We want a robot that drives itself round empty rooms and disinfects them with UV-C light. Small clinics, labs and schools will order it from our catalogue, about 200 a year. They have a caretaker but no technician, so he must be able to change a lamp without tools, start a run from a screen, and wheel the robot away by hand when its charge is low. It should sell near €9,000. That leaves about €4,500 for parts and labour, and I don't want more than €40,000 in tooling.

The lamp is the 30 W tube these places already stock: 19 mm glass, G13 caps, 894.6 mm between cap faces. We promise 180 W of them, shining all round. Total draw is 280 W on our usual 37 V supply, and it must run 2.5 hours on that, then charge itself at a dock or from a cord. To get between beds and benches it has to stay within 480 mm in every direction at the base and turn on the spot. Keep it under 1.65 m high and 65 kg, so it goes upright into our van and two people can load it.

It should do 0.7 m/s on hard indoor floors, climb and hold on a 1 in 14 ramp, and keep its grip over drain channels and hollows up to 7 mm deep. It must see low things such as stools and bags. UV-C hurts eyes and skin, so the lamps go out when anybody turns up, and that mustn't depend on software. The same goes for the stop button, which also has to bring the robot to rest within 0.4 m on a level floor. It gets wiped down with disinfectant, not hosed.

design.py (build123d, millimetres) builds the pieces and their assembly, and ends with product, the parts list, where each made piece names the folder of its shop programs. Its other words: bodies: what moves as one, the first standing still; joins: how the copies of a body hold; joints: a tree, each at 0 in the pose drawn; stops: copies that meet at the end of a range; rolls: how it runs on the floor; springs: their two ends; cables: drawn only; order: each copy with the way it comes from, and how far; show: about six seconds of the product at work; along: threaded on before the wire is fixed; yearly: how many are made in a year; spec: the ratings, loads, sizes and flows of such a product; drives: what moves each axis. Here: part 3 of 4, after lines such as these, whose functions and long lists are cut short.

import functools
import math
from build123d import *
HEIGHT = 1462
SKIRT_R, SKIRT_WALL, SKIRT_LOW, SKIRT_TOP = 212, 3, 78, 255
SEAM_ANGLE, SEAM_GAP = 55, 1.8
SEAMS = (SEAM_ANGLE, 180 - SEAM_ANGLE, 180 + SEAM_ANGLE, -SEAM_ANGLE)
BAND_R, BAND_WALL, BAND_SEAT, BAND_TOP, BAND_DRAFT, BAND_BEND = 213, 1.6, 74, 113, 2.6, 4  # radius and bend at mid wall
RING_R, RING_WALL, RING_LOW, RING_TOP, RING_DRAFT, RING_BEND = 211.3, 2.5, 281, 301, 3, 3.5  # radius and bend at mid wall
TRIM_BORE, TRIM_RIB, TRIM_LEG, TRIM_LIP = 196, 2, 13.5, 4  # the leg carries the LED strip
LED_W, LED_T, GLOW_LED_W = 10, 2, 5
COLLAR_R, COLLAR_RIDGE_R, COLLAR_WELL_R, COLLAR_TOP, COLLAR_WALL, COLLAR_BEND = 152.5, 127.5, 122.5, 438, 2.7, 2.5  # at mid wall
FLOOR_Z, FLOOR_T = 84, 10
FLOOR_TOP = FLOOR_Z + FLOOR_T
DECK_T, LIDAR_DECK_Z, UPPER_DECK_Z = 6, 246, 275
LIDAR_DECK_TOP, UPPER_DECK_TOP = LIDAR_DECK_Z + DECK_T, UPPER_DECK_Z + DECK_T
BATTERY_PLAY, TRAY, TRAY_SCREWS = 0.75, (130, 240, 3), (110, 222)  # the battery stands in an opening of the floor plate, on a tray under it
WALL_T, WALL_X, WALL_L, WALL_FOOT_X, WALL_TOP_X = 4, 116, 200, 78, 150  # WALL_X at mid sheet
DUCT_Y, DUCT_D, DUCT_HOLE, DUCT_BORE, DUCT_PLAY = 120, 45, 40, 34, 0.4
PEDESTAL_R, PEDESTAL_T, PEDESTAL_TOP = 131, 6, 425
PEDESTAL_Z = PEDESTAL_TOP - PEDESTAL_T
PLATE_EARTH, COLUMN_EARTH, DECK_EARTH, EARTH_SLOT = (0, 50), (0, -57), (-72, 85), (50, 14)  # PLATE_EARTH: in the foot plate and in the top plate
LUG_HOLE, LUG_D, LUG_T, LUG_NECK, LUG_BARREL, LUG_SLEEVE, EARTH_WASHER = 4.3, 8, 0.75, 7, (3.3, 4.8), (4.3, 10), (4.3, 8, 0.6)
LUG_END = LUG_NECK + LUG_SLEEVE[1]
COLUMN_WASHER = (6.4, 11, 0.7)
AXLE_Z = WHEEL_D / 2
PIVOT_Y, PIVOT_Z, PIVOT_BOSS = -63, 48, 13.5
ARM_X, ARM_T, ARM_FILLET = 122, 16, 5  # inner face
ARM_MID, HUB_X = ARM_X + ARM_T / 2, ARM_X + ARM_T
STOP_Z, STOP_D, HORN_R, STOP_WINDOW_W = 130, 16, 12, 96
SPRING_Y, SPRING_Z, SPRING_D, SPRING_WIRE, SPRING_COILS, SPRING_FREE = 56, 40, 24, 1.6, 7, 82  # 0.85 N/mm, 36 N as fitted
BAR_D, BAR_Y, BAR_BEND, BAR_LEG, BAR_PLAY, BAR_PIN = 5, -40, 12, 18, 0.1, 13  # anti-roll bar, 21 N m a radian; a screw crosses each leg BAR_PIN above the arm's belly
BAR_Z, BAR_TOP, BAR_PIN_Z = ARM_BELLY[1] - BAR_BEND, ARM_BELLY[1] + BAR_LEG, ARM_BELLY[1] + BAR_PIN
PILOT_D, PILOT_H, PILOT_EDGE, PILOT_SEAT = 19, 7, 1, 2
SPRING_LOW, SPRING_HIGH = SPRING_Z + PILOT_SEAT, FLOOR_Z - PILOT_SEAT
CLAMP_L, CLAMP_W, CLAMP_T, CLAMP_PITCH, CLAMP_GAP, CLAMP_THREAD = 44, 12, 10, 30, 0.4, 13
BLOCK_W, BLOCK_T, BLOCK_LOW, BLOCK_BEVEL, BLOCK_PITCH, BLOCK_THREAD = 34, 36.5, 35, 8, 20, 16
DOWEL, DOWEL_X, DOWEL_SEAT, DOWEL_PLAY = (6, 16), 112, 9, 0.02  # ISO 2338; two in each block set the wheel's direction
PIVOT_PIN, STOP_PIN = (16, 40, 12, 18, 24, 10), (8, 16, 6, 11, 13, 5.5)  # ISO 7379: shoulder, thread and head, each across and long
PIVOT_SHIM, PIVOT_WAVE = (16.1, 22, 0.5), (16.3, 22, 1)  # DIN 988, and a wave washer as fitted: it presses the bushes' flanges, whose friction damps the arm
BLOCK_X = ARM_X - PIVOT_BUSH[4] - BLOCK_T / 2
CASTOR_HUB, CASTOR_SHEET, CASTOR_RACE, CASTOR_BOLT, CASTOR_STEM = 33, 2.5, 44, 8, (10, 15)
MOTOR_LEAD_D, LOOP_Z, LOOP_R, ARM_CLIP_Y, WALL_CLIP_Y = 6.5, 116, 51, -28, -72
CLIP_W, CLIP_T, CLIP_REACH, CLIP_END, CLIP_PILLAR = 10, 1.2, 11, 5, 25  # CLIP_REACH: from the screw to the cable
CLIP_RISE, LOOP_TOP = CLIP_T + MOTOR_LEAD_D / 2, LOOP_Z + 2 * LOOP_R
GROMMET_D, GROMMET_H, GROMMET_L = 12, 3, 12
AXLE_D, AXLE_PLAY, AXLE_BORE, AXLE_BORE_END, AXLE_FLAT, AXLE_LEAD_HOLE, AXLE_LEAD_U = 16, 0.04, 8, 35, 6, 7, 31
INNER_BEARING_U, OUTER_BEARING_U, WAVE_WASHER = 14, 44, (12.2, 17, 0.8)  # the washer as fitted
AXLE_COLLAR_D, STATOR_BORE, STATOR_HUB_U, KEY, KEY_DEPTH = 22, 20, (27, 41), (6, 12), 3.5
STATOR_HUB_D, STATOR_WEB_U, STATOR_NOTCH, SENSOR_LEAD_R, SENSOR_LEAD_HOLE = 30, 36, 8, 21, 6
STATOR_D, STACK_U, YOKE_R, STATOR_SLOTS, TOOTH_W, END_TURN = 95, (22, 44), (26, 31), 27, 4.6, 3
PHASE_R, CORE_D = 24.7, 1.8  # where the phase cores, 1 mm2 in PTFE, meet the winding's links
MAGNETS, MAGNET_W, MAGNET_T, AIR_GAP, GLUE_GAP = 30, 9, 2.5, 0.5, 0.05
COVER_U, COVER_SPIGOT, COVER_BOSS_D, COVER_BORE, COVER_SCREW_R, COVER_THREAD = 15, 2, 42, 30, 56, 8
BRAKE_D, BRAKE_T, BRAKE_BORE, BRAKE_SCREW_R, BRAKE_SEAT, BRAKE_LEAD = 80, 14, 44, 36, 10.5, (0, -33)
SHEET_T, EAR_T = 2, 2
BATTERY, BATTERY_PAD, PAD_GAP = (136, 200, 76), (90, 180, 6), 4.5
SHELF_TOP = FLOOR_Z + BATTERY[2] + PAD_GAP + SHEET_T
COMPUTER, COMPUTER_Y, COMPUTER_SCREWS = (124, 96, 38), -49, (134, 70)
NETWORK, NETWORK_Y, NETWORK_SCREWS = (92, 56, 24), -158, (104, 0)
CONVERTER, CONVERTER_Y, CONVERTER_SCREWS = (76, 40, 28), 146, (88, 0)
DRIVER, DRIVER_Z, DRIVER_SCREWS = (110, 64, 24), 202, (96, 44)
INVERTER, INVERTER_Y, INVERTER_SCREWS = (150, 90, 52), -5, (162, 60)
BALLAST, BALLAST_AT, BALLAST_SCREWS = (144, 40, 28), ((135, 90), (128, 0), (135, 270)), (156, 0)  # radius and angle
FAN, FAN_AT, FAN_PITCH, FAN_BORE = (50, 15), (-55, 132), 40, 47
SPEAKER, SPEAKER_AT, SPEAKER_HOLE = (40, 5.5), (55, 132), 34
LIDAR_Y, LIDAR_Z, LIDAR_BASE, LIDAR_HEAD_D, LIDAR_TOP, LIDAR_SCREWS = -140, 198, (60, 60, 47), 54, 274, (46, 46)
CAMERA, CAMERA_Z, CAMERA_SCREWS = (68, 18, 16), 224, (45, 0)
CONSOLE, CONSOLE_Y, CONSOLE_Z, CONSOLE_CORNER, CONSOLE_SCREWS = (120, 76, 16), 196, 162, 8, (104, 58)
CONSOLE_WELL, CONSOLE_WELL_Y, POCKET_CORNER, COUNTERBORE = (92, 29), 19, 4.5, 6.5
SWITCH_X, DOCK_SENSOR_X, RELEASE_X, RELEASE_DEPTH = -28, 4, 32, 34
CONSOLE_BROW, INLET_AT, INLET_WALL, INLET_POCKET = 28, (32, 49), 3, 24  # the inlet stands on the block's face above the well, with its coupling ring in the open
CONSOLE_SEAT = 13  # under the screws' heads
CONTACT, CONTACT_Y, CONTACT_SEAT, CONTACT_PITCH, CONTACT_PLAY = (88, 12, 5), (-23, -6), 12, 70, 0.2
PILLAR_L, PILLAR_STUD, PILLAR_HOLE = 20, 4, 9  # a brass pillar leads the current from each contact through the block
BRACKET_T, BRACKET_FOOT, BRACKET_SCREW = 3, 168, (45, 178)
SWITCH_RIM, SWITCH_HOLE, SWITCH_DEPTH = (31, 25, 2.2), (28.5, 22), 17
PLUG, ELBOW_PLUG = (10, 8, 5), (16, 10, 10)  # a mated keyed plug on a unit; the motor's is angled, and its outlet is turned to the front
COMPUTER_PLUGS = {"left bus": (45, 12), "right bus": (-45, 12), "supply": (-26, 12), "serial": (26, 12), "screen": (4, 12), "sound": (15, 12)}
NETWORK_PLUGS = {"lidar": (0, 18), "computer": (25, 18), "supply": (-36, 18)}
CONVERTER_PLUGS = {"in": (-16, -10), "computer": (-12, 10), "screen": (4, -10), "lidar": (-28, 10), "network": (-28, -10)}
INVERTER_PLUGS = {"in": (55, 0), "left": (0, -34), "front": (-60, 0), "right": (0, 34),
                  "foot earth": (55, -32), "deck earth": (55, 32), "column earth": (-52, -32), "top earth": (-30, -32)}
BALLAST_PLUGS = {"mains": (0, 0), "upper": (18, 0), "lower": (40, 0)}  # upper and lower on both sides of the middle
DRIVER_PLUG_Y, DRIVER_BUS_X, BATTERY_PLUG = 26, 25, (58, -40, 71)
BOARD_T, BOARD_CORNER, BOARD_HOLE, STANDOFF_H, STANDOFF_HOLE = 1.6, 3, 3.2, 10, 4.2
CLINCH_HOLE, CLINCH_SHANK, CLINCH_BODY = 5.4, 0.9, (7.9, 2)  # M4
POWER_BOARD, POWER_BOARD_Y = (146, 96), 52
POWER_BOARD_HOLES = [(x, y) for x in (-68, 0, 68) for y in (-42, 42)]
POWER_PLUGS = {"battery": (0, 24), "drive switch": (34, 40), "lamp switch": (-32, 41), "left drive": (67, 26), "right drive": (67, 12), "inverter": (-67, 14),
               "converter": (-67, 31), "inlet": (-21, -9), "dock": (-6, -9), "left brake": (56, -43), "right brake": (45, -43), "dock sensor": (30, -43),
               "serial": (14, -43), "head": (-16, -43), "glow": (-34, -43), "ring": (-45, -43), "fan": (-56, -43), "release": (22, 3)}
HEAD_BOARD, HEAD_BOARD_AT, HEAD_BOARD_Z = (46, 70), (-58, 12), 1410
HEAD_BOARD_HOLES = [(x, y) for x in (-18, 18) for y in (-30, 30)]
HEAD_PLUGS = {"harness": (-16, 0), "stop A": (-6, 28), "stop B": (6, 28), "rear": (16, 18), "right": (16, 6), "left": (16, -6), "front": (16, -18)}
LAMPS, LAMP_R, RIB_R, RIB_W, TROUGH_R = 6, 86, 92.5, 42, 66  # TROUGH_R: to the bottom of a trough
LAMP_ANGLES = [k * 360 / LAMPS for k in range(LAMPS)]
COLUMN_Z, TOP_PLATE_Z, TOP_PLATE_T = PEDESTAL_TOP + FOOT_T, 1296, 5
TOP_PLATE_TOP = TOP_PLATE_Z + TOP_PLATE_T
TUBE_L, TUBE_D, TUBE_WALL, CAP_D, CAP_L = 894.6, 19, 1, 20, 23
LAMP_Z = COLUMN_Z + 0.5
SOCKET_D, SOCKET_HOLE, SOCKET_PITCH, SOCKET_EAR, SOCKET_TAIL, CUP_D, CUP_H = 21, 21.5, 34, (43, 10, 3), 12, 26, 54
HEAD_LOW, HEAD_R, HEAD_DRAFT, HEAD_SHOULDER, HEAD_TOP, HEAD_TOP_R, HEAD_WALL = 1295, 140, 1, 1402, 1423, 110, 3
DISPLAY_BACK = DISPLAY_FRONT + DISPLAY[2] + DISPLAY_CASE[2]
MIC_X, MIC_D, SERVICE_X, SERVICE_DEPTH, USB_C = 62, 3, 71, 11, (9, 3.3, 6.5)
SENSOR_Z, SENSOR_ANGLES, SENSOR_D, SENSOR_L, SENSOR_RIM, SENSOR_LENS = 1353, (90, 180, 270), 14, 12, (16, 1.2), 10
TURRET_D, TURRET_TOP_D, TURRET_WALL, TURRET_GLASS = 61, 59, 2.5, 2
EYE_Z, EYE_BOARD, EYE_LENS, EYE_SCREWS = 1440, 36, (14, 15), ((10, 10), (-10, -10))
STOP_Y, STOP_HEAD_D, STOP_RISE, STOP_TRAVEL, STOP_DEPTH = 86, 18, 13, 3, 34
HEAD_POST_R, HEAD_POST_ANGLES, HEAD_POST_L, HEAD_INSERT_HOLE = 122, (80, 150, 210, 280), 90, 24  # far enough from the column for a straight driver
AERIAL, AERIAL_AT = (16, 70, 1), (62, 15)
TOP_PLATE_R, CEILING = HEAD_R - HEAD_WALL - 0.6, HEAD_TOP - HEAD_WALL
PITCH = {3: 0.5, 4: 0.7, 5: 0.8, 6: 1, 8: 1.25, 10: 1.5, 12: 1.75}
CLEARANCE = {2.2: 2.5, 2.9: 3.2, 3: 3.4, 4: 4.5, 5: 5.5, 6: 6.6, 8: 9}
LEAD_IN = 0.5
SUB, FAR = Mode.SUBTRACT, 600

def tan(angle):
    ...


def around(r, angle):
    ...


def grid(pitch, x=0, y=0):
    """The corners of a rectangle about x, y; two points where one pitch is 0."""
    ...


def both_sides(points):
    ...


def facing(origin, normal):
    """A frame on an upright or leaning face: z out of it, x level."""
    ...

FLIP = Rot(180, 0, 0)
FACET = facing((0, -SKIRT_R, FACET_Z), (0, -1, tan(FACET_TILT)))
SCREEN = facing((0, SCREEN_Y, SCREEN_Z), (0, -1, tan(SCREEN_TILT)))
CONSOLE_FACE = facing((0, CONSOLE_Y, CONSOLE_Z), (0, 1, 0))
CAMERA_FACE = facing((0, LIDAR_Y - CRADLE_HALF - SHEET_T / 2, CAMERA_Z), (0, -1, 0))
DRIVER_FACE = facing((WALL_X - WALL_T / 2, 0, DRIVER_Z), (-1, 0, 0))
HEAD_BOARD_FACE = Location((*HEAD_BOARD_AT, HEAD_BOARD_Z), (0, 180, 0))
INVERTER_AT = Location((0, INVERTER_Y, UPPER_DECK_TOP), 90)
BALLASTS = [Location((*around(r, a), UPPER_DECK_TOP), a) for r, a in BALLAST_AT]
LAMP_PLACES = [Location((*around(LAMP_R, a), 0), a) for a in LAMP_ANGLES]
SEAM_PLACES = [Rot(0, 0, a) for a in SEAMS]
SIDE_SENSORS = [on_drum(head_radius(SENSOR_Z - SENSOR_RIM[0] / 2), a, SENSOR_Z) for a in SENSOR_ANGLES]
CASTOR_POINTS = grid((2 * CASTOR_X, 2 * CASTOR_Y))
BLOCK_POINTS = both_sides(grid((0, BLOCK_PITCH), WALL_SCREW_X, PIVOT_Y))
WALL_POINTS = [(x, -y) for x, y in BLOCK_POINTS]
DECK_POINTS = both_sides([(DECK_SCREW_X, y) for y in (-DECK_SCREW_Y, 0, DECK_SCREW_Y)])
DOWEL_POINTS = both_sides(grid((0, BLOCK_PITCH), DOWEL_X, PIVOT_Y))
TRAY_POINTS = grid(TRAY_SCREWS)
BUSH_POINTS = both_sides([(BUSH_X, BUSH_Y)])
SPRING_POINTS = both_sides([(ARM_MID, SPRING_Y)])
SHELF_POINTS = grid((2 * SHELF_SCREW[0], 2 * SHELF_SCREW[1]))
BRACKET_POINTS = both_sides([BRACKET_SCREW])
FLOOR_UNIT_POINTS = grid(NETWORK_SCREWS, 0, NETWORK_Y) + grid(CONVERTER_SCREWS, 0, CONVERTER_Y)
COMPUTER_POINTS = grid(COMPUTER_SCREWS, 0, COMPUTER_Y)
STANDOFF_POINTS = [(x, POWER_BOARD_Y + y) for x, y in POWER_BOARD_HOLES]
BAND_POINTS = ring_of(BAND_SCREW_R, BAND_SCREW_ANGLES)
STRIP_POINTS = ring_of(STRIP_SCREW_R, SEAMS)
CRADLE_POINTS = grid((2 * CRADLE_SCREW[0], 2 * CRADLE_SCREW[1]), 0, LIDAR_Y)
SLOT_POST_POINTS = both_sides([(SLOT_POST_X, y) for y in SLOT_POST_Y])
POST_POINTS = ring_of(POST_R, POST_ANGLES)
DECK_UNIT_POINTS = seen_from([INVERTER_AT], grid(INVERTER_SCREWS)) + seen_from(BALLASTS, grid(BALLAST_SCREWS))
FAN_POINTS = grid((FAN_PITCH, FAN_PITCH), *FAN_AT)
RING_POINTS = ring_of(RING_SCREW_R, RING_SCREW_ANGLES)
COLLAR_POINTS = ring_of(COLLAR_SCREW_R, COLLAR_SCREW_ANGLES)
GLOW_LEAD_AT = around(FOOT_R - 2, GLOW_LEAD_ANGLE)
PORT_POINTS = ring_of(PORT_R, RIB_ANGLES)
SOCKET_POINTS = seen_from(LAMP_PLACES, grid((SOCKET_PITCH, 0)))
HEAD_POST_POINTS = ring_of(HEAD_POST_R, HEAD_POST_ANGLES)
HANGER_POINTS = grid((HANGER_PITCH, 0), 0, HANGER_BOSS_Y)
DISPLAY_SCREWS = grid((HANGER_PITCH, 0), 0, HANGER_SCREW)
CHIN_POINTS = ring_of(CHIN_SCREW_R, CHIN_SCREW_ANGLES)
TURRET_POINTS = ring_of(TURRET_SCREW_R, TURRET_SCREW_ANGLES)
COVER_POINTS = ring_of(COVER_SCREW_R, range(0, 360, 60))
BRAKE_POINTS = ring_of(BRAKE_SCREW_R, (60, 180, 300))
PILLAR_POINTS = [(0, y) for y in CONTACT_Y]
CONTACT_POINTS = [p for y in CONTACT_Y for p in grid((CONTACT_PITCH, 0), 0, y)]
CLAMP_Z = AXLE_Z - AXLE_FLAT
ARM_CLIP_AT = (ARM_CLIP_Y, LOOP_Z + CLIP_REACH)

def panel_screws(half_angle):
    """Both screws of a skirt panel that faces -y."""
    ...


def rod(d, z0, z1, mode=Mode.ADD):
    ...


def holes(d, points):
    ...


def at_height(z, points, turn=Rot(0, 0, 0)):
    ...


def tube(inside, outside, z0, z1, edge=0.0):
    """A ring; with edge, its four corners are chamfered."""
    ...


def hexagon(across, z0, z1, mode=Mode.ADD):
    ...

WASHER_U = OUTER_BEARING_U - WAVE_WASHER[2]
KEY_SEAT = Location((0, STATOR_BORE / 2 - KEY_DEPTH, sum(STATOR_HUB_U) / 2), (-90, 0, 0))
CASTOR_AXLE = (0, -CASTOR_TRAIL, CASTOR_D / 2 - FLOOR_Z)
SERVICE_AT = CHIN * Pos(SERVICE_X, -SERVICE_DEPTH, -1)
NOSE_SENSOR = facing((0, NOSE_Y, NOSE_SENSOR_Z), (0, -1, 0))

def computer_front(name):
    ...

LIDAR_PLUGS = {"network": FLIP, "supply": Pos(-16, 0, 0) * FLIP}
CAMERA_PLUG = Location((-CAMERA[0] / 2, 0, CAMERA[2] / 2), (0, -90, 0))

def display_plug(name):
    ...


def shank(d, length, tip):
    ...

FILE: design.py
def make_axle_grommet():
    with BuildPart() as grommet:
        rod(GROMMET_D, 0, GROMMET_H)
        rod(AXLE_BORE - GLUE_GAP, -GROMMET_L, 0)
        Hole(MOTOR_LEAD_D / 2)
        fillet(grommet.edges().group_by(Axis.Z)[-1], 1.2)
    return grommet.part


def make_cable_clip():
    """A P-clip, drawn closed on its cable, which runs along x."""
    with BuildPart() as clip:
        with BuildSketch(Plane.YZ):
            with Locations((-CLIP_REACH, 0)):
                Rectangle(CLIP_REACH + CLIP_END, 2 * CLIP_T, align=Align.MIN)
            with Locations((-CLIP_REACH, CLIP_RISE)):
                Circle(CLIP_RISE)
                Circle(MOTOR_LEAD_D / 2, mode=SUB)
        extrude(amount=CLIP_W / 2, both=True)
        fillet(clip.edges().filter_by(Axis.Z).group_by(Axis.Y)[-1], 0.4 * CLIP_W)
        holes(CLEARANCE[4], [(0, 0)])
    return clip.part


def make_earth_lug():
    with BuildPart() as lug:
        with BuildSketch():
            Circle(LUG_D / 2)
            Rectangle(LUG_NECK - 0.2, 0.85 * LUG_BARREL[0], align=(Align.MIN, Align.CENTER))
            Circle(LUG_HOLE / 2, mode=SUB)
        extrude(amount=LUG_T)
        with BuildSketch(Plane.YZ.offset(LUG_NECK - 0.8)), Locations((0, LUG_BARREL[0] / 2)):
            Circle(LUG_BARREL[0] / 2)
            Circle(LUG_BARREL[0] / 2 - LUG_T, mode=SUB)
        extrude(amount=LUG_BARREL[1])
    return lug.part


def make_lug_sleeve():
    with BuildPart() as sleeve:
        with BuildSketch(Plane.YZ.offset(LUG_NECK)), Locations((0, LUG_BARREL[0] / 2)):
            Circle(LUG_SLEEVE[0] / 2)
            Circle(LUG_BARREL[0] / 2 + 0.03, mode=SUB)
        extrude(amount=LUG_SLEEVE[1])
        fillet(sleeve.edges().filter_by(GeomType.CIRCLE).group_by(Axis.X)[-1].sort_by(SortBy.RADIUS)[-1], 0.2)
    return sleeve.part


def make_clinch_nut():
    with BuildPart() as nut:
        tube(4, CLINCH_BODY[0], 0, CLINCH_BODY[1])
        tube(4, CLINCH_HOLE, -CLINCH_SHANK, 0)
    return nut.part


def make_standoff(length, stud=8):
    """M4, male and female."""
    with BuildPart() as standoff:
        hexagon(7, 0, length)
        rod(4, length - 8, length, SUB)
        shank(4, stud, 0.4)
    return standoff.part


def make_dowel(d, length):
    with BuildPart() as dowel:
        rod(d, 0, length)
        chamfer(dowel.edges().filter_by(GeomType.CIRCLE), d / 10)
    return dowel.part


def make_sleeve(inside, outside, low, high):
    """An insert, a clinch standoff, a washer or a length of sleeving."""
    with BuildPart() as sleeve:
        tube(inside, outside, low, high)
    return sleeve.part


# ---------------------------------------------------------------- Where each copy lies; left (+x) before right

def within(frames, *places):
    return [frame * place for frame in frames for place in places]


def lifted(z):
    return [Pos(0, 0, z)]


SIDES = [Rot(0, 0, 0), Rot(0, 0, 180)]
ARMS = [facing((side * ARM_MID, 0, 0), (1, 0, 0)) for side in (1, -1)]
HUBS = [facing((side * HUB_X, 0, AXLE_Z), (side, 0, 0)) for side in (1, -1)]
BLOCKS = [facing((side * BLOCK_X, PIVOT_Y, PIVOT_Z), (side, 0, 0)) for side in (1, -1)]
STOPS = [facing((side * ARM_X, 0, STOP_Z), (-side, 0, 0)) for side in (1, -1)]
PIVOTS = [facing((side * ARM_X, PIVOT_Y, PIVOT_Z), (-side, 0, 0)) for side in (1, -1)]
CLIP_FEET = [foot for side in (1, -1) for foot in (facing((side * ARM_X, *ARM_CLIP_AT), (-side, 0, 0)),
                                                   facing((side * (WALL_X - WALL_T / 2), WALL_CLIP_Y, LOOP_TOP - CLIP_REACH), (-side, 0, 0)) * Rot(0, 0, 180))]
CLIPS = within(CLIP_FEET, Pos(0, 0, CLIP_PILLAR))  # on each side the arm's, then the wall's
CASTORS = at_height(FLOOR_Z, CASTOR_POINTS)
PILOTS = at_height(SPRING_Z, SPRING_POINTS) + at_height(FLOOR_Z, SPRING_POINTS, FLIP)
DRIVERS = within(SIDES, DRIVER_FACE)
SENSORS = [NOSE_SENSOR, *SIDE_SENSORS]
PANELS = [Rot(0, 0, a) for a in (0, 90, 270, 180)]
POWER_BOARD_AT = Pos(0, POWER_BOARD_Y, SHELF_TOP - SHEET_T + STANDOFF_H)
STOP_AT = Pos(0, STOP_Y, HEAD_TOP)
EARTHS = [Pos(*PLATE_EARTH, PEDESTAL_TOP) * FLIP, Location((*DECK_EARTH, UPPER_DECK_TOP), -90), Pos(*COLUMN_EARTH, COLUMN_Z) * FLIP, Pos(*PLATE_EARTH, TOP_PLATE_TOP)]
RELEASE_AT = CONSOLE_FACE * Pos(RELEASE_X, CONSOLE_WELL_Y)
GLOW_Z = PEDESTAL_TOP + COLLAR_WALL
PILLARS = within([CONSOLE_FACE], *at_height(CONTACT_SEAT, PILLAR_POINTS, FLIP))
TERMINALS = within(PILLARS, Pos(0, 0, PILLAR_L))

PLACES = {
    "Floor plate": lifted(FLOOR_Z),
    "Side wall": SIDES,
    "Wall screw": at_height(FLOOR_TOP + WALL_T, WALL_POINTS),
    "Pivot block": BLOCKS,

    "Block dowel": at_height(FLOOR_Z - DOWEL_SEAT, DOWEL_POINTS),
    "Block screw": at_height(FLOOR_TOP + WALL_T, BLOCK_POINTS),
    "Pivot bush": within(BLOCKS, Pos(0, 0, BLOCK_T / 2), FLIP * Pos(0, 0, BLOCK_T / 2)),
    "Pivot pin": PIVOTS,
    "Pivot shim": within(PIVOTS, Pos(0, 0, PIVOT_PIN[1] - PIVOT_WAVE[2] - PIVOT_SHIM[2])),
    "Pivot wave washer": within(PIVOTS, Pos(0, 0, PIVOT_PIN[1] - PIVOT_WAVE[2])),
    "Swing arm": ARMS,
    "Anti-roll bar": [Pos(0, BAR_Y, 0)],
    "Bar screw": [facing((side * ARM_X, BAR_Y, BAR_PIN_Z), (-side, 0, 0)) for side in (1, -1)],
    "Axle grommet": within(HUBS, Pos(0, 0, -ARM_T) * FLIP),
    "Clip pillar": CLIP_FEET,
    "Cable clip": CLIPS,
    "Clip screw": within(CLIPS, Pos(0, 0, 2 * CLIP_T)),
    "Stop pin": STOPS,
    "Stop sleeve": STOPS,
    "Axle clamp": at_height(CLAMP_Z - CLAMP_T, both_sides([(ARM_MID, 0)])),
    "Clamp screw": at_height(CLAMP_Z - CLAMP_T, both_sides(grid((0, CLAMP_PITCH), ARM_MID)), FLIP),
    "Spring pilot": PILOTS,
    "Pilot screw": within(PILOTS, Pos(0, 0, PILOT_H)),
    "Wheel spring": at_height(SPRING_LOW, SPRING_POINTS),
    **{name: HUBS for name in ("Axle", "Stator", "Winding", "Motor sensor board", "Magnet ring", "Encoder ring", "Wheel drum", "Wheel cover", "Tyre", "Brake body", "Brake disc")},
    "Brake screw": within(HUBS, *at_height(BRAKE_SEAT, BRAKE_POINTS)),
    "Wave washer": within(HUBS, Pos(0, 0, WASHER_U)),
    "Stator key": within(HUBS, KEY_SEAT),
    "Lead sleeve": within(HUBS, *[Location((side * (STATOR_BORE / 2 + 1), 0, AXLE_LEAD_U), (0, side * 90, 0)) for side in (1, -1)]),
    **{f"Cover bearing {ring} ring": within(HUBS, Pos(0, 0, INNER_BEARING_U)) for ring in ("inner", "outer")},
    **{f"Drum bearing {ring} ring": within(HUBS, Pos(0, 0, OUTER_BEARING_U)) for ring in ("inner", "outer")},
    "Cover screw": within(HUBS, *at_height(COVER_U, COVER_POINTS, FLIP)),
    "Castor stem": CASTORS,
    "Castor fork": CASTORS,
    "Castor wheel": within(CASTORS, Location(CASTOR_AXLE, (0, 90, 0))),
    "Lead bush": at_height(FLOOR_TOP + WALL_T, BUSH_POINTS),
    "Battery": lifted(FLOOR_Z),
    "Battery tray": lifted(FLOOR_Z - TRAY[2]),
    "Tray screw": at_height(FLOOR_Z - TRAY[2], TRAY_POINTS, FLIP),
    "Battery pad": lifted(SHELF_TOP - SHEET_T - BATTERY_PAD[2]),
    "Battery shelf": lifted(0),
    "Shelf screw": at_height(FLOOR_TOP + SHEET_T, SHELF_POINTS),
    "Board standoff": at_height(SHELF_TOP - SHEET_T, STANDOFF_POINTS),
    "Power board": [POWER_BOARD_AT],
    "Power board screw": within([POWER_BOARD_AT], *at_height(BOARD_T, POWER_BOARD_HOLES)),
    "Clinch nut": at_height(SHELF_TOP - SHEET_T, COMPUTER_POINTS, FLIP),
    "Computer": [Pos(0, COMPUTER_Y, SHELF_TOP)],
    "Computer screw": at_height(SHELF_TOP + EAR_T, COMPUTER_POINTS),
    "Network switch": [Pos(0, NETWORK_Y, FLOOR_TOP)],
    "Converter": [Pos(0, CONVERTER_Y, FLOOR_TOP)],
    "Floor unit screw": at_height(FLOOR_TOP + EAR_T, FLOOR_UNIT_POINTS),
    "Motor driver": DRIVERS,
    "Driver screw": within(DRIVERS, *at_height(-WALL_T, grid(DRIVER_SCREWS), FLIP)),
    "Console bracket": lifted(0),
    "Bracket screw": at_height(FLOOR_TOP + BRACKET_T, BRACKET_POINTS),
    "Main switch": [CONSOLE_FACE * Pos(SWITCH_X, CONSOLE_WELL_Y)],
    "Brake release switch": [RELEASE_AT],
    "Release switch nut": [RELEASE_AT * Pos(0, 0, -BRACKET_T) * FLIP],
    "Charge inlet": [CONSOLE_FACE * Pos(*INLET_AT, CONSOLE[2] - INLET_WALL)],
    "Inlet nut": [CONSOLE_FACE * Pos(*INLET_AT, CONSOLE[2])],
    "Dock sensor": [CONSOLE_FACE * Pos(DOCK_SENSOR_X, CONSOLE_WELL_Y, -BRACKET_T)],
    "Dock sensor nut": [CONSOLE_FACE * Pos(DOCK_SENSOR_X, CONSOLE_WELL_Y)],
    "Charging block": [CONSOLE_FACE],
    "Charging contact": [CONSOLE_FACE * Pos(0, y, CONTACT_SEAT) for y in CONTACT_Y],
    "Contact screw": within([CONSOLE_FACE], *at_height(0, CONTACT_POINTS, FLIP)),
    "Contact pillar": PILLARS,
    **{name: TERMINALS for name in ("Contact lug", "Contact lug sleeve")},
    "Terminal washer": within(TERMINALS, Pos(0, 0, LUG_T)),
    "Terminal screw": within(TERMINALS, Pos(0, 0, LUG_T + EARTH_WASHER[2])),
    "Console screw": within([CONSOLE_FACE], *at_height(CONSOLE_SEAT, grid(CONSOLE_SCREWS))),
    "Seam strip": SEAM_PLACES,
    "Strip foot screw": at_height(FLOOR_Z, STRIP_POINTS, FLIP),
    "Strip head screw": at_height(LIDAR_DECK_TOP, STRIP_POINTS),
    "Front panel": PANELS[:1],
    "Side panel": PANELS[1:3],
    "Rear panel": PANELS[3:],
    "Panel screw": within(PANELS[::3], *panel_screws(SEAM_ANGLE)) + within(PANELS[1:3], *panel_screws(90 - SEAM_ANGLE)),
    "Front window": [FACET * Pos(0, 0, -SKIRT_WALL)],
    "Band standoff": at_height(FLOOR_Z, BAND_POINTS, FLIP),
    "Bottom band": lifted(0),
    "Band screw": at_height(BAND_SEAT - BAND_WALL, BAND_POINTS, FLIP),
    "Lidar deck": lifted(LIDAR_DECK_Z),
    "Deck screw": at_height(LIDAR_DECK_TOP, DECK_POINTS),
    "Lidar cradle": lifted(0),
    "Cradle screw": at_height(LIDAR_DECK_Z - SHEET_T, CRADLE_POINTS, FLIP),
    "Lidar": [Pos(0, LIDAR_Y, LIDAR_Z)],
    "Lidar screw": at_height(LIDAR_Z - SHEET_T, grid(LIDAR_SCREWS, 0, LIDAR_Y), FLIP),
    "Depth camera": [CAMERA_FACE],
    "Camera screw": within([CAMERA_FACE], *at_height(-SHEET_T, grid(CAMERA_SCREWS), FLIP)),
    "Slot liner": lifted(LIDAR_DECK_TOP),
    "Slot post": at_height(LIDAR_DECK_TOP, SLOT_POST_POINTS),
    "Slot post screw": at_height(LIDAR_DECK_Z, SLOT_POST_POINTS, FLIP) + at_height(UPPER_DECK_TOP, SLOT_POST_POINTS),
    "Harness duct": [Pos(0, DUCT_Y, LIDAR_DECK_TOP)],
    "Upper deck": lifted(UPPER_DECK_Z),
    "Pedestal post": at_height(UPPER_DECK_TOP, POST_POINTS),
    "Post foot screw": at_height(UPPER_DECK_Z, POST_POINTS, FLIP),
    "Inverter": [INVERTER_AT],
    "Ballast": BALLASTS,
    "Deck unit screw": at_height(UPPER_DECK_TOP + EAR_T, DECK_UNIT_POINTS),
    "Fan": at_height(UPPER_DECK_TOP + FAN[1], [FAN_AT], FLIP),  # it blows toward its struts, up into the dome
    "Fan screw": at_height(UPPER_DECK_TOP + FAN[1], FAN_POINTS),
    "Speaker": at_height(UPPER_DECK_TOP, [SPEAKER_AT]),
    "Earth washer": EARTHS,
    **{name: within(EARTHS, Pos(0, 0, EARTH_WASHER[2])) for name in ("Earth lug", "Lug sleeve")},
    "Earth screw": within(EARTHS, Pos(0, 0, EARTH_WASHER[2] + LUG_T)),
    "Light ring": lifted(0),
    "Ring screw": at_height(RING_LOW + RING_WALL, RING_POINTS),
    "Trim ring": lifted(RING_TOP),
    "Ring LED strip": lifted(RING_TOP - TRIM_LEG),
    "Pedestal plate": lifted(PEDESTAL_Z),
    "Post head screw": at_height(PEDESTAL_TOP, POST_POINTS),
    "Lower harness bush": [Pos(0, 0, PEDESTAL_Z) * FLIP],
    "Upper harness bush": lifted(TOP_PLATE_TOP),
    "Glow lead bush": at_height(PEDESTAL_Z, [GLOW_LEAD_AT], FLIP),
    "Dome": lifted(0),
    "Collar": lifted(0),
    "Collar screw": at_height(GLOW_Z, COLLAR_POINTS),
    "Glow ring": lifted(GLOW_Z),
    "Glow LED strip": lifted(GLOW_Z + 1),
    "Foot plate": lifted(PEDESTAL_TOP),
    "Column": lifted(COLUMN_Z),
    "Column washer": at_height(PEDESTAL_Z, PORT_POINTS, FLIP),
    "Column foot screw": at_height(PEDESTAL_Z - COLUMN_WASHER[2], PORT_POINTS, FLIP),
    "Column head screw": at_height(TOP_PLATE_TOP, PORT_POINTS),
    "Top plate": lifted(TOP_PLATE_Z),
    "Lower socket": within(LAMP_PLACES, Pos(0, 0, PEDESTAL_TOP)),
    "Upper socket": within(LAMP_PLACES, Pos(0, 0, TOP_PLATE_TOP)),
    "Socket screw": at_height(PEDESTAL_TOP - SOCKET_EAR[2], SOCKET_POINTS, FLIP) + at_height(TOP_PLATE_TOP + SOCKET_EAR[2], SOCKET_POINTS),
    "Lamp tube": within(LAMP_PLACES, Pos(0, 0, LAMP_Z)),
    "Lamp cap": within(LAMP_PLACES, Pos(0, 0, LAMP_Z), Location((0, 0, LAMP_Z + TUBE_L), (0, 180, 0))),
    "Head shell": lifted(0),
    "Head chin": lifted(0),
    "Chin screw": at_height(TOP_PLATE_Z, CHIN_POINTS, FLIP),
    "Head insert": at_height(TOP_PLATE_TOP + HEAD_POST_L, HEAD_POST_POINTS, FLIP),
    "Head post": at_height(TOP_PLATE_TOP + HEAD_POST_L, HEAD_POST_POINTS, FLIP),
    "Head screw": at_height(TOP_PLATE_Z, HEAD_POST_POINTS, FLIP),
    "Touch glass": [SCREEN],
    "Screen": [SCREEN],
    "Screen bracket": lifted(0),
    "Screen screw": within([SCREEN], *at_height(-DISPLAY_BACK - SHEET_T, DISPLAY_SCREWS, FLIP)),
    "Screen bracket screw": at_height(HEAD_BOARD_Z - SHEET_T, HANGER_POINTS, FLIP),
    "Person sensor": SENSORS,
    "Sensor lens": SENSORS,
    "Service socket": [SERVICE_AT],
    "Head board": [HEAD_BOARD_FACE],
    "Head board screw": within([HEAD_BOARD_FACE], *at_height(BOARD_T, HEAD_BOARD_HOLES)),
    "Aerial": at_height(CEILING, [AERIAL_AT]),
    "Turret": lifted(HEAD_TOP),
    "Turret screw": at_height(CEILING, TURRET_POINTS, FLIP),
    "Turret window": lifted(HEIGHT - TURRET_GLASS),
    "Turret camera": lifted(EYE_Z),
    "Turret camera screw": at_height(EYE_Z, EYE_SCREWS, FLIP),
    "Stop button body": [STOP_AT],
    "Stop button head": [STOP_AT],
    "Stop button nut": [STOP_AT * Pos(0, 0, -HEAD_WALL) * FLIP],
}


def copies(name, piece):
    return [place * piece for place in PLACES[name]]


def every(*names):
    return [f"{name}-{k + 1}" for name in names for k in range(len(PLACES[name]))]


def share(k, parts, *names):
    """The k-th of so many equal shares of the copies of each name."""
    return [copy for name in names for n in [len(PLACES[name]) // parts] for copy in every(name)[k * n:(k + 1) * n]]


# ---------------------------------------------------------------- Cables

HANDS = ("left", "right")
BEND = 3.5  # radius, in diameters
DUCT_LANES = {"head": (-4, -11), "network": (4, -11), "speaker": (12, -4), "screen": (4, 12), "inverter": (0, 0), "fan": (-13, -3), "glow": (-12, 5), "ring": (-6, 12)}
CORE_LANES = {"head": (-6, 6), "network": (0, -4), "screen": (7, 6), "earth": (10, -4)}
LAMP_LANE_R, LOWER_LEAD_Z, UPPER_LEAD_Z, TOP_LEAD_Z = 21, 372, 392, 1320
COIL_R, COIL_SIDES = 48, 8  # a spare turn lets the head rise 140 with its leads plugged in
CHANNEL_X = -82  # between battery and side wall


def through(point, way, body="frame"):
    return [body, [round(v, 2) for v in point], [round(v, 4) for v in way]]


def lead(d, *corners, finish="black rubber", body="frame"):
    """A cable along straight runs, with a round bend at each corner."""
    corners = [Vector(c) for c in corners]
    ways = [(b - a).normalized() for a, b in zip(corners, corners[1:])]
    points = [through(corners[0], ways[0], body)]
    for corner, a, b in zip(corners[1:], ways, ways[1:]):
        run = BEND * d * tan(a.get_angle(b) / 2)
        points += [through(corner - a * run, a, body), through(corner + b * run, b, body)]
    return {"d": d, "finish": finish, "through": [*points, through(corners[-1], ways[-1], body)]}


def on(name, *point, k=0):
    """A point of a copy, in the frame of the robot."""
    return (PLACES[name][k] * Pos(*point)).position


def rise(point, z):
    """From a point straight up or down to a height."""
    return [point, (point.X, point.Y, z)]


def top_plug(name, size, point, z, k=0):
    return rise(on(name, *point, size[2] + PLUG[2], k=k), z)


def side_plug(name, place, run, k=0):
    return [(PLACES[name][k] * place * Pos(0, 0, PLUG[2] + out)).position for out in (0, run)]


def to(corners):
    return corners[::-1]


def power(name, z, pin=0):
    return rise(on("Power board", *POWER_PLUGS[name], BOARD_T) + (0, pin, 0), z)


def head(name, z, pin=0):
    return rise(on("Head board", *HEAD_PLUGS[name], BOARD_T) + (pin, 0, 0), z)


def computer(name, z):
    return top_plug("Computer", COMPUTER, COMPUTER_PLUGS[name], z)


def converter(name, z):
    return top_plug("Converter", CONVERTER, CONVERTER_PLUGS[name], z)


def network(name, z):
    return top_plug("Network switch", NETWORK, NETWORK_PLUGS[name], z)


def inverter(name, z):
    return top_plug("Inverter", INVERTER, INVERTER_PLUGS[name], z)


def ballast(k, name, side, z):
    return top_plug("Ballast", BALLAST, (side * BALLAST_PLUGS[name][0], 0), z, k)


def driver(k, x, run):
    return side_plug("Motor driver", Pos(x, DRIVER_PLUG_Y, DRIVER[2]), run, k)


def screen(name, run):
    return side_plug("Screen", display_plug(name), run)


def duct(name, *heights):
    x, y = DUCT_LANES[name]
    return [(x, DUCT_Y + y, z) for z in heights]


def core(name, *heights):
    return [(*CORE_LANES[name], z) for z in heights]


def behind(name, x, y, *depths, k=0):
    return [on(name, x, y, -depth, k=k) for depth in depths]


def coil(z, start, turn):
    """Corners of a loose turn in the head, from one angle round the column's axis."""
    return [(*around(COIL_R, start + math.copysign(360 / COIL_SIDES, turn) * k), z) for k in range(round(abs(turn) * COIL_SIDES / 360) + 1)]


def motor_leads(k):
    """From the driver the cable passes the wall's clip, a free loop of 7.5 diameters' radius or more, which takes the arm's swing,
    the arm's clip and two bends that move with the arm. Inside the hub it passes nothing that turns: three phase cores leave by one end
    of the cross hole for the winding, the Hall and encoder cores by the other, and through the stator's web to their board."""
    arm, split_u, forward, back = f"{HANDS[k]} arm", AXLE_LEAD_U - 9, (0, -1, 0), (0, 1, 0)
    low, high = (on("Cable clip", 0, -CLIP_REACH, CLIP_RISE, k=2 * k + n) for n in (0, 1))
    turn, down = WALL_CLIP_Y - CLIP_W / 2, Vector(low.X - high.X, 0, low.Z - high.Z).normalized()
    cable = lead(MOTOR_LEAD_D, (low.X, ARM_CLIP_Y - CLIP_W / 2, LOOP_Z), (low.X, 0, LOOP_Z), (low.X, 0, AXLE_Z), on("Axle", 0, 0, split_u, k=k), body=arm)
    cable["through"][:0] = [through((high.X, -ELBOW_PLUG[0] / 2, LOOP_TOP), forward), through((high.X, turn, LOOP_TOP), forward),
                            through(((low.X + high.X) / 2, turn - LOOP_R, LOOP_Z + LOOP_R), down), through((low.X, turn, LOOP_Z), back)]
    ends = [(PHASE_R, n * CORE_D, STACK_U[0] - LEAD_IN) for n in (-1, 0, 1)] + [(-SENSOR_LEAD_R, n * CORE_D / 2, STATOR_HUB_U[1]) for n in (-1, 1)]
    cores = [[(math.copysign(CORE_D / 2, r), b, split_u), (math.copysign(CORE_D / 2, r), b, AXLE_LEAD_U), (r, b, AXLE_LEAD_U), (r, b, u)] for r, b, u in ends]
    return [cable, *[lead(CORE_D, *[on("Axle", *p, k=k) for p in core], body=arm) for core in cores]]


def brake_lead(k, *corners):
    """From the brake's back, under the axle and through its bush in the floor."""
    (x, y), back = BUSH_POINTS[k], -Plane(HUBS[k]).z_dir
    cable = lead(2.5, (x, y, FLOOR_Z - 10), (x, y, FLOOR_TOP + 14), *corners)
    cable["through"][:0] = [through(on("Brake body", *BRAKE_LEAD, -u, k=k), back, f"{HANDS[k]} arm") for u in (0, ARM_T + 2)]
    return cable


def earth(k, run):
    return [on("Earth lug", x, 0, LUG_BARREL[0] / 2, k=k) for x in (LUG_NECK + 4, LUG_END + run)]


def lamp_leads(k, number, side, *detour):
    """From one half of a ballast to both ends of a tube."""
    lane, white = around(LAMP_LANE_R, LAMP_ANGLES[k]), "white silicone"
    low, high = (z - 10 * bool(detour) for z in (LOWER_LEAD_Z, UPPER_LEAD_Z))
    return [lead(3.5, *ballast(number, "lower", side, low), *[(x - 12, y, low) for x, y in detour], *to(rise(on("Lower socket", 0, 0, -SOCKET_TAIL, k=k), low)), finish=white),
            lead(3.5, *ballast(number, "upper", side, high), *[(*p, high) for p in detour], (*lane, high), (*lane, TOP_LEAD_Z),
                 on("Upper socket", 0, CUP_D / 2, TOP_LEAD_Z - TOP_PLATE_TOP, k=k), finish=white)]


RED, BLUE, EARTH, TAB = "red silicone", "blue plastic", "#9acd32 plastic", SWITCH_DEPTH + 9
CABLES = [
    # Battery and charging; the battery's lead is long enough to lower the pack before it is unplugged. The switch's push-on terminals are left out
    lead(7, on("Battery", *BATTERY_PLUG), (58, -14, 155), (81, 16, 155), (81, 78, 118), (81, 128, 118), (81, 128, 204), (28, 114, 204), *to(power("battery", 204)), finish=RED),
    lead(7, *behind("Main switch", -6, 0, TAB, TAB + 16), (34, 132, 222), *to(power("drive switch", 222)), finish=RED),
    lead(5, *behind("Main switch", 6, 0, TAB, TAB + 32), (-12, 114, 197), *to(power("lamp switch", 208)), finish=RED),
    lead(5, *behind("Charge inlet", 0, 0, 12, 45), (-44, 130, 208), (-44, 70, 208), *to(power("inlet", 208)), finish=RED),
    lead(4, *behind("Brake release switch", 0, 0, RELEASE_DEPTH, RELEASE_DEPTH + 16), (-22, 126, 212), (-8, 62, 212), *to(power("release", 212))),
    *[lead(3, *[on("Contact lug", x, 0, LUG_BARREL[0] / 2, k=k) for x in (LUG_NECK + 4, 50 + 5 * k)], (-50 - 5 * k, 150, 217), (-50 - 5 * k, 46 - 6 * k, 217),
           *to(power("dock", 217, 3 - 6 * k)), finish=finish) for k, finish in enumerate((RED, "black rubber"))],
    lead(3, *behind("Dock sensor", 0, 0, 16, 28), (14, 150, 212), (20, 100, 214), *to(power("dock sensor", 214))),
    # Drives
    lead(5, *power("left drive", 228), (60, 30, 228), *to(driver(0, 0, 26)), finish=RED),
    lead(5, *power("right drive", 220), (36, 24, 220), (6, 24, 220), *to(driver(1, 0, 66)), finish=RED),
    *[lead(2.2, computer(f"{hand} bus", 0)[0], *to(driver(k, side * DRIVER_BUS_X, 38)), finish=BLUE) for k, (hand, side) in enumerate((("left", 1), ("right", -1)))],
    *motor_leads(0), *motor_leads(1),
    brake_lead(0, (84, 41, 120), (81, -20, 130), (81, -20, 200), (81, 9, 200), *to(power("left brake", 200))),
    brake_lead(1, (-78, 41, 122), (-78, 1.5, 130), (-78, 1.5, 196), (30, 1.5, 196), *to(power("right brake", 196))),
    # Computer and sensors of the base
    lead(4, *power("converter", 204), (-62, 112, 204), *to(converter("in", 176))),
    lead(4, *converter("computer", 238), (-26, 132, 238), *to(computer("supply", 238))),
    lead(3, *converter("network", 141), (CHANNEL_X, 136, 141), (CHANNEL_X, LIDAR_Y, 141), *to(network("supply", 141))),
    lead(3, *converter("lidar", 150), (CHANNEL_X, 156, 150), (CHANNEL_X, LIDAR_Y, 150), *to(side_plug("Lidar", LIDAR_PLUGS["supply"], 43))),
    lead(5, side_plug("Lidar", LIDAR_PLUGS["network"], 0)[0], network("lidar", 0)[0], finish=BLUE),
    lead(5, *side_plug("Computer", computer_front("network"), 38), network("computer", 0)[0], finish=BLUE),
    lead(4, *side_plug("Depth camera", CAMERA_PLUG, 17), *to(side_plug("Computer", computer_front("camera"), 82))),
    lead(3, *computer("serial", 226), *to(power("serial", 226))),
    # Through the duct into the dome
    lead(6, *power("inverter", 224), (-20, 108, 224), *duct("inverter", 224, 360), *to(inverter("in", 360)), finish=RED),
    lead(2.5, *computer("sound", 234), *duct("speaker", 234, 305), *to(rise(on("Speaker", 0, 0, SPEAKER[1]), 305))),
    lead(2.5, *power("fan", 241.5), *duct("fan", 241.5, 290), on("Fan", FAN[0] / 2, 15, 6)),
    lead(2.4, *power("ring", 228), (-36, 132, 228), *duct("ring", 228, 300), (-6, 160, 300), *[(0, y, RING_TOP - TRIM_LEG - 1.25) for y in (178, TRIM_BORE + TRIM_RIB + LED_T)]),
    lead(2.5, *power("glow", 233), (-32, 125, 233), *duct("glow", 233, 380), *to(rise(Vector(*GLOW_LEAD_AT, GLOW_Z + 3), 400))),
    # Lamps
    *[lead(5, *inverter(name, 357), *to(ballast(k, "mains", 1, 357)), finish="grey plastic") for k, name in enumerate(("left", "front", "right"))],
    *lamp_leads(0, 1, 1), *lamp_leads(1, 0, -1), *lamp_leads(2, 0, 1), *lamp_leads(3, 1, -1, (-30, 30)), *lamp_leads(4, 2, -1), *lamp_leads(5, 2, 1),
    *[lead(3, *earth(k, 15), inverter(name, 0)[0], finish=EARTH) for k, name in ((0, "foot earth"), (2, "column earth"))],
    lead(3, *earth(3, 17), (34, 0, 1313), *core("earth", 1313, 366), *to(inverter("top earth", 366)), finish=EARTH),
    lead(3, *earth(1, 14), rise(earth(1, 14)[1], 352)[1], *to(inverter("deck earth", 352)), finish=EARTH),
    # Up the column into the head. Each lead between the head and what stays on the column has the spare length to be plugged with the head raised.
    lead(5, *power("head", 230), *duct("head", 230, 346), (-14, 50, 346), *core("head", 346, 1364), *coil(1364, 155, -225), *to(head("harness", 1376))),
    lead(5, *computer("screen", 238), *duct("network", 238, 352), (14, 50, 352), *core("network", 352, 1348), *coil(1348, 45, 270), *to(screen("network", 34)), finish=BLUE),
    lead(4, *converter("screen", 195), *duct("screen", 225, 368), (22, 60, 368), *core("screen", 368, 1334), *coil(1334, 135, 270), *to(screen("supply", 30))),
    *[lead(3, *behind("Stop button body", x, 0, STOP_DEPTH, HEAD_TOP - z), *to(head(f"stop {loop}", z)), finish="yellow plastic") for loop, x, z in (("B", -2.5, 1378), ("A", 2.5, 1374))],
    lead(2, *behind("Person sensor", 0, 0, SENSOR_L, SENSOR_L + 7.5), (0, -140.5, 1315), (-70, -96, 1310), (-108, -56, 1310), (-116, 10, 1320), (-100, 10, 1370), *to(head("front", 1380))),
    lead(2, *behind("Person sensor", 0, 0, SENSOR_L, SENSOR_L + 20, k=1), (90, 30, 1392), (-40, 26, 1392), *to(head("left", 1392))),
    lead(2, *behind("Person sensor", 0, 0, SENSOR_L, SENSOR_L + 12, k=2), (-30, 105, 1370), *to(head("rear", 1386))),
    lead(2, *behind("Person sensor", 0, 0, SENSOR_L, SENSOR_L + 20, k=3), *to(head("right", 1386))),
    lead(3, *side_plug("Turret camera", FLIP, 36), (25, -70, 1385), *to(screen("camera", 16))),
    lead(1.4, *behind("Aerial", 0, 5 - AERIAL[1] / 2, AERIAL[2], 20), *to(screen("aerial", 16))),
    lead(2, *[on("Screen", SERVICE_X, y, -depth) for y, depth in ((-47, SERVICE_DEPTH + USB_C[1] / 2), (-47, 20))], (62, -128, 1322), (40, -100, 1310), (32, -56, 1310), (54, -76, 1330),
         (104, -70, 1330), (104, -70, 1368), *to(screen("service", 16))),
]


# ---------------------------------------------------------------- Pieces, order of assembly and motion

def made(name, material, finish, **more):
    return {name: {"folder": name.lower().replace(" ", "_").replace("-", "_"), "material": material, "finish": finish, **more}}


def bought(name, what, material, finish, grams, threads=None, **more):
    return {name: {"bought": what, "material": material, "finish": finish, "grams": grams, **({"threads": threads} if threads else {}), **more}}


def standard(what, *names, finish=None):
    return {name: {"bought": what, **({"finish": finish} if finish else {})} for name in names}


def thread(male, d, z0, z1, at=(0, 0), pitch=None):
    return {"male": male, "d": d, "pitch": pitch or PITCH[d], "from": [*at, z0], "to": [*at, z1]}


def put(names, way, travel):
    return {"put": [names] if isinstance(names, str) else names, "from": [round(v, 4) for v in way], "travel": travel}


def axis_of(copy):
    name, _, k = copy.rpartition("-")
    return tuple(round(v, 4) + 0 for v in Plane(PLACES[name][int(k) - 1]).z_dir)


def fit(names, travel=30):
    """Each copy comes along its own axis, head last."""
    return [put([n for n in names if axis_of(n) == way], way, travel) for way in dict.fromkeys(map(axis_of, names))]


def aside(name, way, travel, *steps):
    """A group that is built on the bench, then put in."""
    return [{"group": name, "steps": [{"put": steps[0]}, *steps[1:]]}, put(f"@{name}", way, travel)]


def pairs(first, second, how):
    first, second = every(first), every(second)
    return [[a, second[k * len(second) // len(first)], how] for k, a in enumerate(first)]


ABOVE, BELOW, FRONT, REAR = (0, 0, 1), (0, 0, -1), (0, -1, 0), (0, 1, 0)
CORNERS = ("front right", "rear right", "front left", "rear left")


def earth_steps(k):
    return [step for names in (["Earth washer"], ["Earth lug", "Lug sleeve"], ["Earth screw"]) for step in fit(share(k, len(EARTHS), *names))]

def drive_steps(k):
    """One hub motor with its brake, swing arm and pivot block is built on the bench, and drawn up on its dowels against the spring."""
    side, out, back = HANDS[k], (1 - 2 * k, 0, 0), (2 * k - 1, 0, 0)
    of = functools.partial(share, k, 2)
    pilots, screws = every("Spring pilot")[k::2], every("Pilot screw")[k::2]
    motor = aside(f"{side} motor", out, 40, of("Wheel drum"),
                  put(of("Drum bearing inner ring", "Drum bearing outer ring"), back, 45), put(of("Encoder ring", "Magnet ring"), back, 40), put(of("Tyre"), back, 45),
                  *aside(f"{side} stator", back, 45, of("Axle"), *fit(of("Stator key")), put(of("Stator", "Winding", "Motor sensor board"), out, 40),
                         *[{"put": [sleeve], "path": [[8 * v for v in axis_of(sleeve)], [20 * v for v in back]]} for sleeve in of("Lead sleeve")], *fit(of("Wave washer"), 15)),
                  *aside(f"{side} cover", back, 50, of("Wheel cover"), put(of("Cover bearing inner ring", "Cover bearing outer ring"), out, 20)),
                  *fit(of("Cover screw")), *fit(of("Axle grommet")))
    pivot = aside(f"{side} block", back, 20, of("Pivot block"), *fit(of("Pivot bush", "Block dowel")))
    drive = aside(f"{side} drive", BELOW, 130, of("Swing arm"), *fit(pilots[:1]), *fit(screws[:1]), put(of("Brake body", "Brake disc"), out, 20), *fit(of("Brake screw")),
                  *motor, put(of("Axle clamp"), BELOW, 40), *fit(of("Clamp screw")), *pivot, *fit(of("Pivot shim")), *fit(of("Pivot wave washer")), *fit(of("Pivot pin"), 65))
    return [put(of("Side wall"), ABOVE, 30), *fit(of("Wall screw")), *fit(of("Lead bush")), *fit(pilots[1:]), *fit(screws[1:]), put(of("Wheel spring"), BELOW, 30),
            *drive, *fit(of("Block screw"), 40), *fit(of("Stop sleeve")), *fit(of("Stop pin"), 40), *fit(of("Clip pillar"), 40), *fit(of("Cable clip")), *fit(of("Clip screw"))]


CHASSIS_STEPS = [
    {"put": every("Floor plate")}, *drive_steps(0), *drive_steps(1),
    *fit(every("Band standoff")),
    *aside("shelf", ABOVE, 170, every("Battery shelf"), put(every("Board standoff", "Clinch nut"), BELOW, 15), put(every("Battery pad"), BELOW, 90)), *fit(every("Shelf screw")),
    put(every("Computer"), ABOVE, 90), *fit(every("Computer screw")), put(every("Power board"), ABOVE, 80), *fit(every("Power board screw")),
    put(every("Network switch", "Converter"), ABOVE, 170), *fit(every("Floor unit screw")),
    *[step for k in (0, 1) for step in (put(share(k, 2, "Motor driver"), ABOVE, 100), *fit(share(k, 2, "Driver screw")))],
    *aside("console", ABOVE, 120, every("Console bracket"), *fit(every("Main switch", "Brake release switch"), 40), put(every("Dock sensor"), FRONT, 25),
           *fit(every("Release switch nut", "Dock sensor nut"), 40)), *fit(every("Bracket screw")),
    *[put(strip, (*around(1, a), 0), 40) for strip, a in zip(every("Seam strip"), SEAMS)], *fit(every("Strip foot screw")),
    *aside("lidar deck", ABOVE, 70, every("Lidar deck"), put(every("Slot post"), ABOVE, 20), *fit(share(0, 2, "Slot post screw")),
           *aside("cradle", BELOW, 40, every("Lidar cradle"), *fit(every("Depth camera")), *fit(every("Camera screw"), 15), put(every("Lidar"), ABOVE, 60), *fit(every("Lidar screw"))),
           *fit(every("Cradle screw"), 70)),
    *fit(every("Deck screw", "Strip head screw")), put(every("Slot liner"), ABOVE, 35), put(every("Harness duct"), ABOVE, 35),
    *aside("upper deck", ABOVE, 20, every("Upper deck"), put(every("Pedestal post"), ABOVE, 20), *fit(every("Post foot screw"))), *fit(share(1, 2, "Slot post screw")),
    put(every("Inverter", "Ballast", "Fan", "Speaker"), ABOVE, 150), *fit(every("Deck unit screw", "Fan screw")), *earth_steps(1),
    put(every("Light ring"), ABOVE, 150), *fit(every("Ring screw")),
    *aside("trim", ABOVE, 150, every("Trim ring"), {"put": every("Ring LED strip"), "in_place": "wound"})]

# The lamp and earth leads are plugged in while the upper deck lies open; only then do dome and collar come down over the column.
TOWER_STEPS = [
    *aside("column", ABOVE, 35, every("Column"), put(every("Foot plate"), BELOW, 20), put(every("Pedestal plate"), BELOW, 20), *fit(every("Column washer")), *fit(every("Column foot screw"), 45),
           *fit(every("Lower harness bush", "Glow lead bush")), put(every("Lower socket"), BELOW, 30), *fit(share(0, 2, "Socket screw")),
           *earth_steps(0), *earth_steps(2), {"put": every("Glow LED strip"), "in_place": "wound"}), *fit(every("Post head screw")),
    put(every("Dome"), ABOVE, 1000), put(every("Collar"), ABOVE, 890), *fit(every("Collar screw")), put(every("Glow ring"), ABOVE, 880),
    put(every("Top plate"), ABOVE, 20), *fit(every("Column head screw")), *fit(every("Upper harness bush")), *earth_steps(3),
    *[put(share(k, LAMPS, "Lamp tube", "Lamp cap"), ABOVE, 890) for k in range(LAMPS)], put(every("Upper socket"), ABOVE, 45), *fit(share(1, 2, "Socket screw")),
    *aside("chin", FRONT, 110, every("Head chin"), put(share(0, 4, "Person sensor", "Sensor lens"), FRONT, 20), *fit(every("Service socket"), 15)), *fit(every("Chin screw")),
    *aside("head", ABOVE, 140, every("Head shell"), *fit(every("Head insert"), 130),
           *aside("turret", ABOVE, 20, every("Turret"), put(every("Turret camera"), BELOW, 45), *fit(every("Turret camera screw")), put(every("Turret window"), ABOVE, 10)),
           *fit(every("Turret screw")), put(every("Stop button body", "Stop button head"), ABOVE, 45), *fit(every("Stop button nut"), 45),
           put(every("Head board", "Aerial"), BELOW, 130), *fit(every("Head board screw")),
           *aside("screen", BELOW, 130, every("Screen"), put(every("Screen bracket"), axis_of("Screen screw-1"), 20), *fit(every("Screen screw"))),
           *fit(every("Screen bracket screw")), *fit(every("Touch glass")),
           *[put(share(k, 4, "Person sensor", "Sensor lens"), axis_of(f"Person sensor-{k + 1}"), 20) for k in (1, 2, 3)], *fit(every("Head post"))),
    *fit(every("Head screw"))]

SKIRT_STEPS = [
    *aside("front", BELOW, 190, every("Front panel"), put(every("Front window"), [-v for v in axis_of("Front window-1")], 20)),
    put(every("Side panel"), BELOW, 190), put(every("Rear panel"), BELOW, 190), *fit(every("Panel screw")),
    *aside("contacts", REAR, 35, every("Charging block"), put(every("Charge inlet"), FRONT, 30), *fit(every("Inlet nut", "Charging contact")), *fit(every("Contact screw", "Contact pillar")),
           *fit(every("Contact lug", "Contact lug sleeve")), *fit(every("Terminal washer")), *fit(every("Terminal screw"))), *fit(every("Console screw")),
    put(every("Battery"), BELOW, 140), put(every("Battery tray"), BELOW, 60), *fit(every("Tray screw")), put(every("Anti-roll bar"), BELOW, 40), *fit(every("Bar screw")),
    put(every("Bottom band"), BELOW, 120), *fit(every("Band screw")),
    *[put(share(k, 4, "Castor stem", "Castor fork", "Castor wheel"), BELOW, 40) for k in range(4)]]

STEEL, ALLOY, BLACK = "mild steel S235", "aluminium 6061-T6", "black paint"
WHITE, GREY = "#f4f4f6 paint", "#7d868d paint"
STATOR = "wound stator of a hub motor 95 x 22, 27 slots, 28 turns a tooth, class F, 36 V 150 W, with Hall sensor and encoder board"
CASTOR = "swivel castor 63 x 26 polyurethane, stem M10 x 15 on a hexagon 17 x 10, 50 kg"
LAMP = "UV-C quartz lamp 30 W, 19 x 894.6, G13"
SENSOR = "passive infrared person sensor 5 V, 14 mm, with rim, normally closed transistor output"
BUTTON = "emergency stop button 16 mm, 18 mm head, twist release, 2 NC"
LUG = "crimp ring terminal M4, red, 0.5-1.5 mm2"
BRAKE = "slim spring-applied holding brake 2.5 N m, 36 V 6 W, 80 x 14, hollow, with lead"
LOCK_WASHER = "serrated lock washer M4, DIN 6798 A"
INLET = "GX aviation connector, 16 mm panel socket, 3 pins, 125 V, 7 A"

PIECES = {
    **made("Floor plate", STEEL, BLACK), **made("Side wall", STEEL, BLACK), **made("Lidar deck", STEEL, BLACK), **made("Upper deck", STEEL, BLACK),
    **made("Pedestal plate", STEEL, BLACK), **made("Battery shelf", STEEL, BLACK), **made("Lidar cradle", STEEL, BLACK), **made("Console bracket", STEEL, BLACK),
    **made("Slot post", "free-cutting steel 11SMnPb30", "blackened steel"), **made("Pedestal post", "free-cutting steel 11SMnPb30", "zinc steel"),
    **made("Harness duct", "acetal (POM)", "black plastic"), **made("Battery pad", "foam", "black"), **made("Battery tray", STEEL, BLACK),
    **made("Swing arm", ALLOY, "black anodised"), **made("Pivot block", ALLOY, "black anodised"), **made("Axle clamp", STEEL, "blackened steel"),
    **made("Spring pilot", "acetal (POM)", "black plastic"), **made("Wheel spring", "spring steel", "blackened steel"), **made("Anti-roll bar", "spring steel", "blackened steel"),
    **made("Axle", "steel C45", "blackened steel"), **made("Wheel drum", ALLOY, "black anodised"), **made("Wheel cover", ALLOY, "black anodised"),
    **made("Charging block", "acetal (POM)", "black plastic"), **made("Charging contact", "brass C260", "nickel"),
    **made("Front panel", "ABS", WHITE), **made("Side panel", "ABS", WHITE), **made("Rear panel", "ABS", WHITE), **made("Seam strip", "aluminium 6063-T6", WHITE),
    **made("Front window", "acrylic", "#151517 plastic"), **made("Bottom band", "ABS", GREY), **made("Slot liner", "ABS", "#08080a plastic"),
    **made("Light ring", "acrylic", "#7fe6fa plastic"), **made("Trim ring", "aluminium 6063-T6", "black anodised"),
    **made("Dome", "ABS", WHITE), **made("Collar", "ABS", GREY), **made("Glow ring", "acrylic", "#7f8cf5 plastic"),
    **made("Foot plate", ALLOY, "aluminium"), **made("Column", "aluminium 6063-T6", "aluminium"), **made("Top plate", ALLOY, "aluminium"),
    **made("Head shell", "ABS", WHITE), **made("Head chin", "PA12", WHITE), **made("Turret", "PA12", WHITE), **made("Turret window", "acrylic", "#151517 plastic"),
    **made("Screen bracket", STEEL, BLACK), **made("Power board", "FR4", "green"), **made("Head board", "FR4", "green"),

    **bought("Stator", STATOR, "electrical steel M270-35A", "steel", 640), **bought("Winding", STATOR, "copper", "copper", 220),
    **bought("Motor sensor board", STATOR, "FR4", "green", 6),
    **bought("Magnet ring", "rotor of a hub motor 106 x 22, 30 magnets N42H in a steel ring", "steel", "nickel", 240),
    **bought("Encoder ring", "magnetic encoder ring 46 x 36, 4096 steps", "steel", "black", 20),
    **bought("Brake body", BRAKE, "steel", "blackened steel", 300), **bought("Brake disc", BRAKE, "phenolic laminate", "dark grey plastic", 12),
    **bought("Wave washer", "wave spring washer 12.2 x 17 x 0.25, 1.6 high when free, 60 N at 0.8", "spring steel", "blackened steel", 0.25),
    **bought("Tyre", "solid rubber tyre 140 x 35, bore 118", "rubber", "black rubber", 155),
    **bought("Stator key", "parallel key DIN 6885 A 6 x 6 x 12", "steel C45", "steel", 3),
    **standard("BEARING 6003", "Cover bearing inner ring", "Cover bearing outer ring"), **standard("BEARING 6001", "Drum bearing inner ring", "Drum bearing outer ring"),
    **bought("Pivot bush", "flanged plain bush 16 x 18 x 12, flange 24, plastic", "filled pa6 with solid lubricant", "dark grey plastic", 1.2),
    **bought("Pivot pin", "shoulder screw 16 x 40, M12, ISO 7379, 12.9", "alloy steel 12.9", "blackened steel", 108, [thread(True, 12, 0, -PIVOT_PIN[3])]),
    **bought("Pivot shim", "shim ring DIN 988 16 x 22 x 0.5", "steel", "steel", 0.7),
    **bought("Pivot wave washer", "wave spring washer 16.3 x 22 x 0.5, 2 high when free, 200 N at 1", "spring steel", "blackened steel", 0.7),
    **bought("Axle grommet", "rubber cable sleeve 6.5 x 8 x 12, collar 12", "rubber", "black rubber", 0.5),
    **bought("Cable clip", "nylon P-clip 6.5 mm, 10 wide, M4, black", "PA6", "black plastic", 0.7),
    **bought("Stop pin", "shoulder screw 8 x 16, M6, ISO 7379, 12.9", "alloy steel 12.9", "blackened steel", 13.5, [thread(True, 6, 0, -STOP_PIN[3])]),
    **bought("Stop sleeve", "polyurethane buffer sleeve 8 x 16 x 16, 90 Shore A", "TPU", "black rubber", 3),
    **bought("Castor stem", CASTOR, "steel", "blackened steel", 60, [thread(True, 10, 1, CASTOR_STEM[1])]),
    **bought("Castor fork", CASTOR, "steel", BLACK, 150), **bought("Castor wheel", CASTOR, "polyurethane", "#1c1c1e plastic", 90),
